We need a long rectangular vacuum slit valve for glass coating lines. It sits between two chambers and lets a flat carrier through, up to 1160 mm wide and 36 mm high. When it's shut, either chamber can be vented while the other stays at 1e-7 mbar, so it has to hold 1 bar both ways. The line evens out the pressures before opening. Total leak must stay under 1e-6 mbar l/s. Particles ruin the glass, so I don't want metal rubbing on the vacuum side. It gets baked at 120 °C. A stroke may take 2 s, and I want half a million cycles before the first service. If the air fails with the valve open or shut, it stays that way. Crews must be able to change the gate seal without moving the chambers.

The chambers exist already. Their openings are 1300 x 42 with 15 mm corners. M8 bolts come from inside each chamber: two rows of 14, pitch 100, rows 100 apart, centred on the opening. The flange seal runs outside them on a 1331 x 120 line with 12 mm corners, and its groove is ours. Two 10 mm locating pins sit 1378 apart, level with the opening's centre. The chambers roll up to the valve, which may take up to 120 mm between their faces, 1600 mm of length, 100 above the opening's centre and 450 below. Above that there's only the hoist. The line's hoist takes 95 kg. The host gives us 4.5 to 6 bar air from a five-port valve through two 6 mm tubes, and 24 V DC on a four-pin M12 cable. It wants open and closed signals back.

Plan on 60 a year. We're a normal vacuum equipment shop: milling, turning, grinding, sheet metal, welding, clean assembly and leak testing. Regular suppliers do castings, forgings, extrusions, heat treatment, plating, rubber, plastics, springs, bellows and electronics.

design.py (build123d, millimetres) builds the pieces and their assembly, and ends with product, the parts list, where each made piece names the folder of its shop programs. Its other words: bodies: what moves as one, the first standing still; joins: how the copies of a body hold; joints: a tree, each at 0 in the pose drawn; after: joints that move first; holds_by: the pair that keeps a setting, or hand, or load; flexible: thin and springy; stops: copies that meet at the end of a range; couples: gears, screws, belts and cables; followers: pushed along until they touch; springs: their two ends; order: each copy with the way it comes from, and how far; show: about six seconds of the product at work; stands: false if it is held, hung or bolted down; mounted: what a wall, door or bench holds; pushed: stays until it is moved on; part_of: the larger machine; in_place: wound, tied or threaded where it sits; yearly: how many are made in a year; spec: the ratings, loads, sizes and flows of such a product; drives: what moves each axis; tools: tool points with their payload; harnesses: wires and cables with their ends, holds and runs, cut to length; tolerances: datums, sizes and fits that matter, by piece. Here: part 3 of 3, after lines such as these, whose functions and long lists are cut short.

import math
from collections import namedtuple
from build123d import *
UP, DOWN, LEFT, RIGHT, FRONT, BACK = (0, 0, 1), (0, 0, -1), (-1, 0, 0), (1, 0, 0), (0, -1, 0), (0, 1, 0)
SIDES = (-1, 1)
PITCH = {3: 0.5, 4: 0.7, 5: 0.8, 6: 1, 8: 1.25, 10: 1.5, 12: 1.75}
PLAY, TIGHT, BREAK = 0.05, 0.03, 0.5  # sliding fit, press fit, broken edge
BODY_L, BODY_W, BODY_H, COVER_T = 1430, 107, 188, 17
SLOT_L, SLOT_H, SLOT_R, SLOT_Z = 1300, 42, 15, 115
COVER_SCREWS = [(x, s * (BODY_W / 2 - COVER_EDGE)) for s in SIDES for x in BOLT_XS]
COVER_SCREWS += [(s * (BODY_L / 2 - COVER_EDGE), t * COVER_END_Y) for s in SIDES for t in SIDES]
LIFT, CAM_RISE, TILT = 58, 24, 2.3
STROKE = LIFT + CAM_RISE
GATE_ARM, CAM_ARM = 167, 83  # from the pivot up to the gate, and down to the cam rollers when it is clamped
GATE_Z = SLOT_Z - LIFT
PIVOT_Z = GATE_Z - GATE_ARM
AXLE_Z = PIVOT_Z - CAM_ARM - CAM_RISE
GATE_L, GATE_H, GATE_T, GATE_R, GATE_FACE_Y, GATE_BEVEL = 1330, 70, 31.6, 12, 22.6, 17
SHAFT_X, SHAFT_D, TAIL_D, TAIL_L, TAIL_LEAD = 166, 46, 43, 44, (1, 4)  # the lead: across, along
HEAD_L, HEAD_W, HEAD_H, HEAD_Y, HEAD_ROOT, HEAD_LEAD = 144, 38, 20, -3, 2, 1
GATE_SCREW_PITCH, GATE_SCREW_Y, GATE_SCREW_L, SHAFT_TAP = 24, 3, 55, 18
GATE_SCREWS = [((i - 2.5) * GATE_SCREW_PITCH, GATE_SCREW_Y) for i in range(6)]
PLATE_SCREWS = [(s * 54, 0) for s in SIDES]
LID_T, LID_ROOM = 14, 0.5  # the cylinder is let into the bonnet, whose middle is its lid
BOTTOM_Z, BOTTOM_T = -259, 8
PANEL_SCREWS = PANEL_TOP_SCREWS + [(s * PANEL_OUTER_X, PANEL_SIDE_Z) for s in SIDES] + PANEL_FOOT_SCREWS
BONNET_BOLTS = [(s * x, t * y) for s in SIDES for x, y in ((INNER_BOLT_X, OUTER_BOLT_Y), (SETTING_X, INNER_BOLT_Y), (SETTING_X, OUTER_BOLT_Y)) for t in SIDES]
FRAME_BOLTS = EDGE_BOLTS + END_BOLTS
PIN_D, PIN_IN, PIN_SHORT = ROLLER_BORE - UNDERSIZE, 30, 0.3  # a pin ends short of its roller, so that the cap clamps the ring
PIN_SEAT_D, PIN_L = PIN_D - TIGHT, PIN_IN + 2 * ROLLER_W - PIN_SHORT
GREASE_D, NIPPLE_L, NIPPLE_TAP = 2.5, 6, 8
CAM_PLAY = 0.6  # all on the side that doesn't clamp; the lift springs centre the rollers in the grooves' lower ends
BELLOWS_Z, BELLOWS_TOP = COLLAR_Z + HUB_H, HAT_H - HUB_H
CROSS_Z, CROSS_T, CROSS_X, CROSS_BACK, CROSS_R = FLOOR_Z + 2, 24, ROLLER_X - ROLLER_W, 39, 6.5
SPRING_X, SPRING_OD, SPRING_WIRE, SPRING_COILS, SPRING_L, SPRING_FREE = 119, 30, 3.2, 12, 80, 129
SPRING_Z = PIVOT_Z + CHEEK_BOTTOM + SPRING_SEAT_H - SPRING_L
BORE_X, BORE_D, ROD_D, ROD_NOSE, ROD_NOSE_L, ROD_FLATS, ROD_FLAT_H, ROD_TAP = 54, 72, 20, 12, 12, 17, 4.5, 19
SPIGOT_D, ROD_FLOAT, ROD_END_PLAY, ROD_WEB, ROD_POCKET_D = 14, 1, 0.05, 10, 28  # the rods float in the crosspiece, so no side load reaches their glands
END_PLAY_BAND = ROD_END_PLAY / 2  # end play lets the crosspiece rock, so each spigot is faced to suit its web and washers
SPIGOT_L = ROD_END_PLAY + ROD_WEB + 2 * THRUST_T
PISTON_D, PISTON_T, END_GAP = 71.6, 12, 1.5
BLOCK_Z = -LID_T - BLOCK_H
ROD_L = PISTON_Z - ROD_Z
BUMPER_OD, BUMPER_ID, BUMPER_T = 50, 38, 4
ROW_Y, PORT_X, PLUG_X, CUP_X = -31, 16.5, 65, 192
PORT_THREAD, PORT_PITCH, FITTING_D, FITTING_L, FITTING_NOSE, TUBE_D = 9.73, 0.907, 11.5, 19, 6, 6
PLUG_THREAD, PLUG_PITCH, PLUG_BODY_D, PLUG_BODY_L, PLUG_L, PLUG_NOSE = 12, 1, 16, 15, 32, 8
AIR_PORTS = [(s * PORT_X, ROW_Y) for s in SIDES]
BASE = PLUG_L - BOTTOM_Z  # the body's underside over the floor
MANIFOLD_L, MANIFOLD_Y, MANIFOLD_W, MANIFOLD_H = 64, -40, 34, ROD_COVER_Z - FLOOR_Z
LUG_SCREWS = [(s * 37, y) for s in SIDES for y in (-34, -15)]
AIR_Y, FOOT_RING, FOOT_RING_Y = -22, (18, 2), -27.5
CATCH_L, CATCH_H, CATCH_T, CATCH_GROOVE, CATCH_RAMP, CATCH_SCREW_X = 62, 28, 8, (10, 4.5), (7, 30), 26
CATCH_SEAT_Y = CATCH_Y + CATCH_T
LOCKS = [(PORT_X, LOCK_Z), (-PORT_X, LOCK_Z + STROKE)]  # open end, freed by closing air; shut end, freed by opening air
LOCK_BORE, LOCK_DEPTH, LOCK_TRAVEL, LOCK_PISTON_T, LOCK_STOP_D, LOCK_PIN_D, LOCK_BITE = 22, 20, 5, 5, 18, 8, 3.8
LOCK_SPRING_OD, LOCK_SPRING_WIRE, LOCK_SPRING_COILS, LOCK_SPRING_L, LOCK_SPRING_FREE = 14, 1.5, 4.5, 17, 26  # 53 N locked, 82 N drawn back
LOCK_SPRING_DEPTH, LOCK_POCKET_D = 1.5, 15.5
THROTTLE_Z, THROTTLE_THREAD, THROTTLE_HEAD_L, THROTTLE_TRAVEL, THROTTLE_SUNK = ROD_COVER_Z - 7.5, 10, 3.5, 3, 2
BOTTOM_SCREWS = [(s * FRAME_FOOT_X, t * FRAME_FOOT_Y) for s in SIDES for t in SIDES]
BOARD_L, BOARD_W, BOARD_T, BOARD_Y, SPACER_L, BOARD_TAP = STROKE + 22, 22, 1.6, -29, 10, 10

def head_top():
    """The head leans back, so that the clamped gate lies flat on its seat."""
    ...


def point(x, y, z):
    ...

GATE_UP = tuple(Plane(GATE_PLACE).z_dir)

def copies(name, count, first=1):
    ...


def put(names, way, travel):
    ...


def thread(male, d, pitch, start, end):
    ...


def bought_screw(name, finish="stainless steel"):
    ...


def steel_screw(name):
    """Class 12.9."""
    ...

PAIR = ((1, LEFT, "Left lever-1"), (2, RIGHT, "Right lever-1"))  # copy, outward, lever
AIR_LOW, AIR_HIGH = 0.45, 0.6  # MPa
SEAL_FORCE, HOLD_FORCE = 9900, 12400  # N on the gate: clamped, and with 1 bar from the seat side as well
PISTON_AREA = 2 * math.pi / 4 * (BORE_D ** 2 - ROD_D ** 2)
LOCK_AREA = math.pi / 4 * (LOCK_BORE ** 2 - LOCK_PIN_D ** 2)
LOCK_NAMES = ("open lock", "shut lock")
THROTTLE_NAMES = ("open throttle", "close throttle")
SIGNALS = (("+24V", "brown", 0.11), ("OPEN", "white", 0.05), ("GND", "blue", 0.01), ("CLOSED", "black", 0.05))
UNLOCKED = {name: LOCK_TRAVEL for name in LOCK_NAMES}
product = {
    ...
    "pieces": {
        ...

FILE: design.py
        "Rod washer": {"bought": "hardened washer DIN 6340 8.4 x 23 x 4", "material": "steel C45", "finish": "blackened steel"},
        "Bonnet washer": {"bought": "hardened washer 8.4 x 16 x 3, 45 HRC", "material": "steel C45", "finish": "blackened steel"},
        "Frame washer": {"bought": "hardened washer ISO 7092 10.5 x 18 x 1.6, 300 HV", "material": "steel C45", "finish": "blackened steel"},
        "Grease nipple": {"bought": "cup-head grease nipple DIN 3405 A M6", "material": "free-cutting steel 11SMnPb30", "finish": "zinc steel",
                          "threads": [thread(True, 6, PITCH[6], (0, 0, 0), (0, 0, -NIPPLE_L))]},
        "Air fitting": {"bought": "push-in fitting G1/8 with captive seal, for 6 mm tube", "material": "brass", "finish": "nickel", "grams": 10,
                        "threads": [thread(True, PORT_THREAD, PORT_PITCH, (0, 0, 0), (0, 0, FITTING_NOSE))]},
        "Signal plug": {"bought": "M12 panel connector, 4 pins, A-coded, 60 V 4 A", "material": "brass", "finish": "nickel", "grams": 25,
                        "threads": [thread(True, PLUG_THREAD, PLUG_PITCH, (0, 0, 0), (0, 0, PLUG_NOSE))]},
        "Magnet": {"bought": "MAGNET 6x3", "material": "magnet SmCo"},  # keeps its strength through a bake
        "Board spacer": {"bought": f"spacer sleeve 6 x 3.2 x {SPACER_L}", "material": "brass", "finish": "nickel"},
        "Gate screw": {"bought": "vented socket cap screw M10x55, A4-80, silver plated", "material": "stainless steel 316", "finish": "stainless steel",
                       "threads": [thread(True, 10, PITCH[10], (0, 0, 0), (0, 0, -GATE_SCREW_L))]},  # 35 N m
        "Cover screw": bought_screw("ISO4762 M6x20", "blackened steel"),
        "Panel screw": bought_screw("ISO7380 M4x8", "blackened steel"),  # with thread lock: the frames spring under them at each clamping
        "Bonnet bolt": steel_screw("ISO4762 M8x30"),  # 25 N m
        "Frame bolt": steel_screw("ISO4762 M10x25"),  # 50 N m
        "Clamp screw": steel_screw("ISO4762 M10x65"),  # 70 N m, once the gate is screwed to the shafts
        "Cylinder screw": bought_screw("ISO4762 M6x20"),
        "Rod cover screw": bought_screw("ISO4762 M6x20"),
        "Rod screw": bought_screw("ISO4762 M8x20"),  # with thread lock
        "Manifold screw": steel_screw("ISO4762 M5x16"),  # 6 N m, with thread lock
        "Catch screw": steel_screw("ISO4762 M4x12"),  # with thread lock
        "Board screw": bought_screw("ISO4762 M3x20"),
        "Flange screw": bought_screw("ISO10642 M5x16"),
        "Bottom screw": bought_screw("ISO10642 M5x16"),
        "Port plate screw": bought_screw("ISO10642 M5x16"),  # with thread lock
        "Roller cap screw": bought_screw("ISO10642 M5x12"),  # with thread lock, which also seals the grease way
        "Locating dowel": {"bought": "ISO2338 6x16"},
        "Bonnet dowel": {"bought": "ISO2338 8x16"},
    },
    "bodies": {
        "frame": ["Body-1"],
        "roller block": ["Crosspiece-1", "Lock catch-1", "Magnet-1", *copies("Roller inner ring", 4, 3), *copies("Piston bumper", 4),
                         *[c for name in ("Roller cap", "Roller cap screw", "Grease nipple") for c in copies(name, 2, 3)],
                         *[c for name in ("Roller pin", "Catch screw", "Piston", "Piston seal", "Wear band", "Piston rod", "Thrust washer",
                                          "Upper thrust washer", "Rod washer", "Rod screw") for c in copies(name, 2)]],
        "pivot rollers": copies("Roller outer ring", 2),
        "gate": ["Left lever-1", "Right lever-1", "Lever tie-1", "Gate-1", "Gate seal-1", *copies("Clamp screw", 4), *copies("Gate screw", 2 * len(GATE_SCREWS)),
                 *copies("Guide pad", 4),
                 *[c for name in ("Shaft", "Bellows collar", "Collar O-ring", "Roller shim", "Roller inner ring", "Roller cap",
                                  "Roller cap screw", "Grease nipple") for c in copies(name, 2)]],
        "cam rollers": copies("Roller outer ring", 2, 3),
        "guide rollers": copies("Roller outer ring", 2, 5),
        **{f"{name} screw": [f"Throttle screw-{i}", f"Throttle seal-{i}"] for i, name in enumerate(THROTTLE_NAMES, 1)},
        **{f"{name} pin": [f"Lock pin-{i}", f"Lock seal-{i}", f"Lock stem seal-{i}"] for i, name in enumerate(LOCK_NAMES, 1)},
    },
    "joins": [
        *[[f"Bellows-{i}", f"Bellows flange-{i}", "weld"] for i in (1, 2)],  # micro-plasma; the moving end, under springs, is welded to its collar's lip likewise
        ["Bonnet dowel-1", "Bonnet-1", "press"],
        *[[pin, f"Side frame-{i}", "press"] for i in (1, 2) for pin in copies("Locating dowel", 2, 2 * i - 1)],
        *[[pin, "Cylinder block-1", "press"] for pin in copies("Locating dowel", 4, 5)],
        *[[f"Rod gland-{i}", "Rod cover-1", "press"] for i in (1, 2)],
        *[[f"Roller pin-{i}", "Crosspiece-1", "press"] for i in (1, 2)],
        *[[pad, lever, "press"] for i, _, lever in PAIR for pad in copies("Guide pad", 2, 2 * i - 1)],
        *[[f"Shaft-{i}", lever, "clamp"] for i, _, lever in PAIR],
        ["Gate seal-1", "Gate-1", "overmould"],
        *[[f"Piston bumper-{i + k}", f"Piston-{i}", "glue"] for i in (1, 2) for k in (0, 2)],
        *[[f"Buffer-{i}", f"Buffer cup-{i}", "glue"] for i in (1, 2, 3, 4)],
        *[[f"Lock plug-{i}", "Air manifold-1", "glue"] for i in (1, 2)],  # thread lock
        *[[f"Piston-{i}", f"Piston rod-{i}", "glue"] for i in (1, 2)],  # thread lock, which also seals the thread
        ["Magnet-1", "Crosspiece-1", "glue"],
    ],
    "joints": [
        {"name": "stroke", "type": "slide", "on": "frame", "moves": "roller block", "at": point(BORE_X, 0, BLOCK_Z), "axis": UP,
         "range": [0, STROKE], "after": UNLOCKED},  # air draws only the lock at the starting end; the catch's ramp pushes the other back
        {"name": "overtravel", "type": "slide", "on": "roller block", "moves": "pivot rollers", "at": point(0, 0, PIVOT_Z), "axis": DOWN, "range": [0, CAM_RISE]},
        # The levers' feet go through the whole tilt; shafts, levers and frames give, and the gate turns less by the wind-up
        {"name": "clamp", "type": "hinge", "on": "pivot rollers", "moves": "gate", "at": point(0, 0, PIVOT_Z), "axis": LEFT,
         "range": [0, round(TILT + math.degrees(CAM_PLAY / CAM_ARM), 2)]},
        *[{"name": name, "type": "slide", "on": "frame", "moves": f"{name} pin", "at": point(x, AIR_Y, z), "axis": FRONT, "range": [0, LOCK_TRAVEL]}
          for name, (x, z) in zip(LOCK_NAMES, LOCKS)],
        {"name": "cam roll", "type": "hinge", "on": "roller block", "moves": "cam rollers", "at": point(0, 0, AXLE_Z), "axis": RIGHT},
        {"name": "guide roll", "type": "hinge", "on": "roller block", "moves": "guide rollers", "at": point(0, 0, AXLE_Z), "axis": RIGHT},
        *[{"name": name, "type": "screw", "on": "frame", "moves": f"{name} screw", "at": point(s * PORT_X, MANIFOLD_Y, THROTTLE_Z), "axis": BACK,
           "pitch": 1, "range": [0, 360 * THROTTLE_TRAVEL], "holds_by": [f"Throttle seal-{i}", "Air manifold-1"]}
          for i, (name, s) in enumerate(zip(THROTTLE_NAMES, SIDES), 1)],
    ],
    "followers": [
        {"joint": "overtravel", "between": ["Roller outer ring-1", "Side frame-1"], "toward": -1},
        {"joint": "clamp", "between": ["Left lever-1", "Roller outer ring-3"], "pushed": True},  # the closed groove drives it both ways
    ],
    "couples": [{"follows": "guide roll", "drive": "stroke", "between": ["Roller outer ring-5", "Side frame-1"], "friction": True},
                {"follows": "cam roll", "drive": "overtravel", "between": ["Roller outer ring-3", "Left lever-1"], "friction": True}],
    "stops": [
        {"joint": "stroke", "at": 0, "between": ["Piston bumper-3", "Rod cover-1"]},
        {"joint": "stroke", "at": STROKE, "between": ["Piston bumper-1", "Bonnet-1"]},
        *[{"joint": name, "at": 0, "between": [f"Lock pin-{i}", "Air manifold-1"]} for i, name in enumerate(LOCK_NAMES, 1)],
        *[{"joint": name, "at": LOCK_TRAVEL, "between": [f"Lock pin-{i}", f"Lock plug-{i}"]} for i, name in enumerate(LOCK_NAMES, 1)],
        *[{"joint": name, "at": 0, "between": [f"Throttle screw-{i}", f"Throttle circlip-{i}"]} for i, name in enumerate(THROTTLE_NAMES, 1)],
    ],
    "springs": [
        *[{"copy": f"Lift spring-{i}", "from": ["roller block", point(s * SPRING_X, 0, SPRING_Z)],
           "to": ["gate", point(s * SPRING_X, 0, SPRING_Z + SPRING_L)]} for i, s in enumerate(SIDES, 1)],
        *[{"copy": f"Bellows-{i}", "from": ["gate", point(s * SHAFT_X, 0, BELLOWS_Z)],
           "to": ["frame", point(s * SHAFT_X, 0, BELLOWS_TOP)]} for i, s in enumerate(SIDES, 1)],
        *[{"copy": f"Lock spring-{i}", "from": ["frame", point(x, MANIFOLD_Y + LOCK_SPRING_DEPTH, z)],
           "to": [f"{name} pin", point(x, MANIFOLD_Y + LOCK_SPRING_DEPTH + LOCK_SPRING_L, z)]} for i, (name, (x, z)) in enumerate(zip(LOCK_NAMES, LOCKS), 1)],
    ],
    "drives": [
        {"joint": "stroke", "by": ["Cylinder block-1", "Piston-2"], "rated": round(PISTON_AREA * AIR_LOW), "peak": round(PISTON_AREA * AIR_HIGH), "speed": 50},
        *[{"joint": name, "by": ["Air manifold-1", f"Lock pin-{i}"], "rated": round(LOCK_AREA * AIR_LOW), "peak": round(LOCK_AREA * AIR_HIGH), "speed": 40}
          for i, name in enumerate(LOCK_NAMES, 1)],  # air only draws the pins, and their springs return them
    ],
    "tools": [{"on": "Gate-1", "at": point(0, GATE_FACE_Y, GATE_Z), "payload_kg": 0}],  # the gate carries only its seal
    # Supplies: air at 0.45 to 0.6 MPa from the host's five-port valve, through the two fittings and drilled ways, to locks and pistons.
    # After a loss of air, the host first feeds the side that holds the gate where it is, which unloads the lock pin.
    # 24 V DC, 0.11 A at most, from the host through the signal plug and this harness to the board. Its two reed switches each source up to 50 mA.
    "harnesses": [{
        "name": "Position signals",
        "after": "Bottom screw-1",
        "ends": {"board": {"board": "Sensor board-1", "ref": "J1"},
                 "plug": {"on": "Signal plug-1", "by": "lead", "at": point(PLUG_X, ROW_Y, BOTTOM_Z + PLUG_NOSE), "out": UP, "row": RIGHT, "pitch": 1.8}},
        "runs": [["board", 75, "plug"]],
        "wires": [[net, f"board.{pin}", f"plug.{pin}", f"AWG24 PTFE {colour}", amps] for pin, (net, colour, amps) in enumerate(SIGNALS, 1)],
    }],
    "tolerances": {
        "Gate": {"features": [{"at": [s * SHAFT_X, HEAD_Y + t * HEAD_W / 2, (HEAD_H - GATE_H) / 2], "place": 0.03} for s in SIDES for t in SIDES]},
        "Shaft": {"features": [{"at": list(head_top().from_local_coords((0, HEAD_Y + s * (HEAD_W - PLAY) / 2, -HEAD_H / 2))), "place": 0.02} for s in SIDES]},
        "Crosspiece": {"datums": [[BORE_X, ROD_D, CROSS_T], [PIN_IN / 2 - CROSS_X, PIN_SEAT_D / 2, AXLE_Z - CROSS_Z], [0, CATCH_SEAT_Y, CATCH_H / 8]],
                       "features": [{"at": [s * BORE_X, ROD_D / 2, CROSS_T - ROD_WEB], "place": END_PLAY_BAND} for s in SIDES]},
        "Piston rod": {"datums": [[0, (ROD_D - PLAY) / 2, ROD_L / 2], [ROD_FLATS / 2, ROD_FLATS / 2, 0]],  # shank and lower shoulder
                       "features": [{"at": [0, SPIGOT_D / 2 - 1, -SPIGOT_L], "place": END_PLAY_BAND}]},
    },
    "order": [
        *[{"group": f"bellows {i}", "steps": [
            {"put": [f"Bellows flange-{i}"]},
            put(f"Bellows-{i}", DOWN, 20),
            put(f"Bellows collar-{i}", DOWN, 20),
            put(f"Collar O-ring-{i}", DOWN, 20)]} for i in (1, 2)],
        *[{"group": f"gland {i}", "steps": [
            {"put": [f"Rod gland-{i}"]},
            put(f"Gland O-ring-{i}", DOWN, 30),
            put(f"Rod seal-{i}", DOWN, 20),
            put(f"Rod wiper-{i}", DOWN, 20)]} for i in (1, 2)],
        *[{"group": f"piston {i}", "steps": [
            {"put": [f"Piston-{i}"]},
            put(f"Piston rod-{i}", DOWN, 20),
            put(f"Piston seal-{i}", UP, 20),
            {"put": [f"Wear band-{i}"], "in_place": "opened"},
            put(f"Piston bumper-{i}", UP, 20),
            put(f"Piston bumper-{i + 2}", DOWN, 140)]} for i in (1, 2)],
        {"group": "rod cover", "steps": [{"put": ["Rod cover-1"]}, put("@gland 1", UP, 40), put("@gland 2", UP, 40), put("Cylinder seal-1", UP, 20)]},
        {"group": "cylinder", "steps": [
            {"put": ["Cylinder block-1"]},
            put(copies("Locating dowel", 2, 5), UP, 20),
            put(copies("Locating dowel", 2, 7), DOWN, 20),
            put(["Port O-ring-1", "Port O-ring-2"], DOWN, 20),
            put("@rod cover", DOWN, 20),
            put(copies("Rod cover screw", 5), DOWN, 40),
            put("@piston 1", UP, 220),
            put("@piston 2", UP, 220),
            put("Port O-ring-3", UP, 20)]},
        *[{"group": f"lever {i}", "steps": [
            {"put": [lever]},
            put(f"Grease nipple-{i}", FRONT, 20),
            put(copies("Guide pad", 2, 2 * i - 1), out, 20),
            put(f"Roller shim-{i}", out, 40),
            put([f"Roller inner ring-{i}", f"Roller outer ring-{i}"], out, 40),
            put(f"Roller cap-{i}", out, 20),
            put(f"Roller cap screw-{i}", out, 20)]} for i, out, lever in PAIR],
        {"group": "cam drive", "steps": [
            {"put": ["Crosspiece-1"]},
            *[put(f"Roller pin-{i}", out, 40) for i, out, _ in PAIR],
            put(copies("Grease nipple", 2, 3), FRONT, 20),
            put("Magnet-1", UP, 40),
            put("Lock catch-1", FRONT, 50),
            put(copies("Catch screw", 2), FRONT, 50),
            put(copies("Lift spring", 2), UP, 40),
            *[step for i, out, _ in PAIR for step in (
                {"put": [f"@lever {i}"], "path": [[0, 0, 10], [140 * out[0], 0, 0]]},  # over the bare pin, with the spring held short in a clamp
                *[put([f"Roller inner ring-{k}", f"Roller outer ring-{k}"], out, 60) for k in (i + 2, i + 4)],
                put(f"Roller cap-{i + 2}", out, 20),
                put(f"Roller cap screw-{i + 2}", out, 20))],
            put("Lever tie-1", BACK, 20),
            put(copies("Clamp screw", 4), FRONT, 80)]},
        *[{"group": f"side {i}", "steps": [{"put": [f"Side frame-{i}"]}, put(copies("Locating dowel", 2, 2 * i - 1), UP, 20)]} for i in (1, 2)],
        *[{"group": f"lock {i}", "steps": [
            {"put": [f"Lock pin-{i}"]},
            put(f"Lock seal-{i}", FRONT, 20),
            put(f"Lock stem seal-{i}", BACK, 20)]} for i in (1, 2)],
        *[{"group": f"throttle {i}", "steps": [{"put": [f"Throttle screw-{i}"]}, put(f"Throttle seal-{i}", BACK, 20)]} for i in (1, 2)],
        {"group": "manifold", "steps": [
            {"put": ["Air manifold-1"]},
            *[put(f"@{name} {i}", FRONT, 40) for name in ("lock", "throttle") for i in (1, 2)],
            put(copies("Throttle circlip", 2), FRONT, 20),
            put(copies("Lock spring", 2), FRONT, 30),
            put(copies("Lock plug", 2), FRONT, 20),
            put(copies("Port O-ring", 2, 4), UP, 20),
            put(copies("Inlet O-ring", 2), DOWN, 20),
            put("Port plate-1", DOWN, 20),
            put([*copies("Port plate screw", 2), *copies("Air fitting", 2)], DOWN, 30)]},
        {"group": "bottom", "steps": [
            {"put": ["Bottom plate-1"]},
            put([*copies("Buffer cup", 4), "Signal plug-1"], DOWN, 20),
            put(copies("Buffer", 4), UP, 40)]},
        {"put": ["Bonnet-1"]},
        put("Bonnet dowel-1", UP, 20),
        put("Cylinder seal-2", DOWN, 20),
        put("@cylinder", DOWN, 30),
        put(copies("Cylinder screw", 5), UP, 50),
        put("@side 1", DOWN, 240),
        put("@side 2", DOWN, 240),
        put(copies("Frame washer", len(FRAME_BOLTS)), UP, 30),
        put(copies("Frame bolt", len(FRAME_BOLTS)), UP, 50),
        put(copies("Upper thrust washer", 2), DOWN, 30),
        put("@cam drive", DOWN, 180),
        put(copies("Thrust washer", 2), DOWN, 30),
        put(copies("Rod washer", 2), DOWN, 30),
        put(copies("Rod screw", 2), DOWN, 50),
        {"put": ["@manifold"], "path": [[0, 0, -0.8], [0, -50, 0]]},  # low, so that its O-rings don't drag
        put(copies("Manifold screw", len(LUG_SCREWS)), DOWN, 40),
        put(copies("Board spacer", 2), FRONT, 30),
        put("Sensor board-1", FRONT, 30),
        put(copies("Board screw", 2), RIGHT, 30),
        put("@bottom", DOWN, 40),
        put(copies("Bottom screw", len(BOTTOM_SCREWS)), DOWN, 50),
        put("@bellows 1", UP, 120),
        put("@bellows 2", UP, 120),
        put(copies("Flange screw", 2 * len(PLATE_SCREWS)), UP, 40),
        put(copies("Bonnet O-ring", 2), UP, 30),
        put(copies("Setting pin", 2), UP, 50),
        put("Body-1", UP, 80),
        put(copies("Bonnet washer", len(BONNET_BOLTS)), DOWN, 40),
        put(copies("Bonnet bolt", len(BONNET_BOLTS)), DOWN, 40),
        put(copies("Shaft", 2), UP, 350),
        {"group": "gate", "steps": [{"put": ["Gate-1"]}, put("Gate seal-1", BACK, 20)]},
        {"put": ["@gate"], "path": [[HEAD_H * v for v in GATE_UP], [0, 0, BODY_H]]},
        put(copies("Gate screw", 2 * len(GATE_SCREWS)), GATE_UP, 170),  # tightened with feeler strips of 0.2 between the guide pads and the frames
        put("Cover seal-1", UP, 20),
        put("Cover-1", UP, 20),
        put(copies("Cover screw", len(COVER_SCREWS)), UP, 40),
        *[step for i, way, panel in ((1, FRONT, "Front panel-1"), (2, BACK, "Back panel-1")) for step in (
            put(f"Flange seal-{i}", way, 20),
            put(panel, way, 20),
            put(copies("Panel screw", len(PANEL_SCREWS), 1 + (i - 1) * len(PANEL_SCREWS)), way, 30))],
    ],
    "show": [
        {"move": UNLOCKED, "seconds": 0.3},
        {"move": {"stroke": LIFT}, "seconds": 1.2},
        {"move": {"stroke": STROKE, "overtravel": CAM_RISE}, "seconds": 0.8},
        {"move": {"shut lock": 0}, "seconds": 0.6},
        {"move": {"shut lock": LOCK_TRAVEL}, "seconds": 0.6},
        {"move": {"stroke": LIFT, "overtravel": 0}, "seconds": 0.8},
        {"move": {"stroke": 0}, "seconds": 1.2},
        {"move": {name: 0 for name in LOCK_NAMES}, "seconds": 0.5},
    ],
    "spec": {
        "size": [BODY_L, BODY_W, BASE + BODY_H + COVER_T],
        "grams": 78000,  # low: the drawn volumes give about 83000
        "mates": [*[["Body-1", f"slit flange {SLOT_H} x {SLOT_L}", point(0, s * BODY_W / 2, SLOT_Z), [0, s, 0]] for s in SIDES],
                  *[["Port plate-1", "G1/8", point(x, y, BOTTOM_Z), DOWN] for x, y in AIR_PORTS]],
        "vacuum": ["Body-1", "Cover-1", "Cover seal-1", "Gate-1", "Gate seal-1", *copies("Gate screw", 2 * len(GATE_SCREWS)),
                   *[c for name in ("Flange seal", "Shaft", "Bellows", "Bellows flange", "Bellows collar",
                                    "Bonnet O-ring", "Collar O-ring") for c in copies(name, 2)]],
        "mbar": 1e-7,
        "bake_c": 120,
        "bar": 10 * AIR_HIGH,
        "range_c": [10, 60],
        "volts": 24,
        "watts": 2.6,
        "work": [{"drive": "stroke", "by": "fluid", "out": "clamp", "travel": TILT, "newtons": SEAL_FORCE * GATE_ARM, "rated": round(PISTON_AREA * AIR_LOW)}],
        "loads": [{"in": "Cylinder block-1", "bar": 10 * AIR_HIGH},
                  {"on": "Gate-1", "newtons": HOLD_FORCE, "way": FRONT},
                  {"in": "Body-1", "bar": 1}],
        "flows": [{"of": "air", "bar": 10 * AIR_HIGH, "in": point(s * PORT_X, ROW_Y, BOTTOM_Z - FITTING_L + 2), "out": point(BORE_X, (BUMPER_OD + BORE_D) / 4, z), "bore": 2}
                  for s, z in ((1, BLOCK_Z + END_GAP / 2), (-1, -LID_T - END_GAP))]
        + [{"of": "vacuum", "bar": 1, "in": point(0, 2 - BODY_W / 2, SLOT_Z), "out": point(0, BODY_W / 2 - 2, SLOT_Z),
            "open": {"stroke": 0}, "shut": {"stroke": STROKE, "overtravel": CAM_RISE, "clamp": TILT}, "bore": SLOT_H}],
    },
}
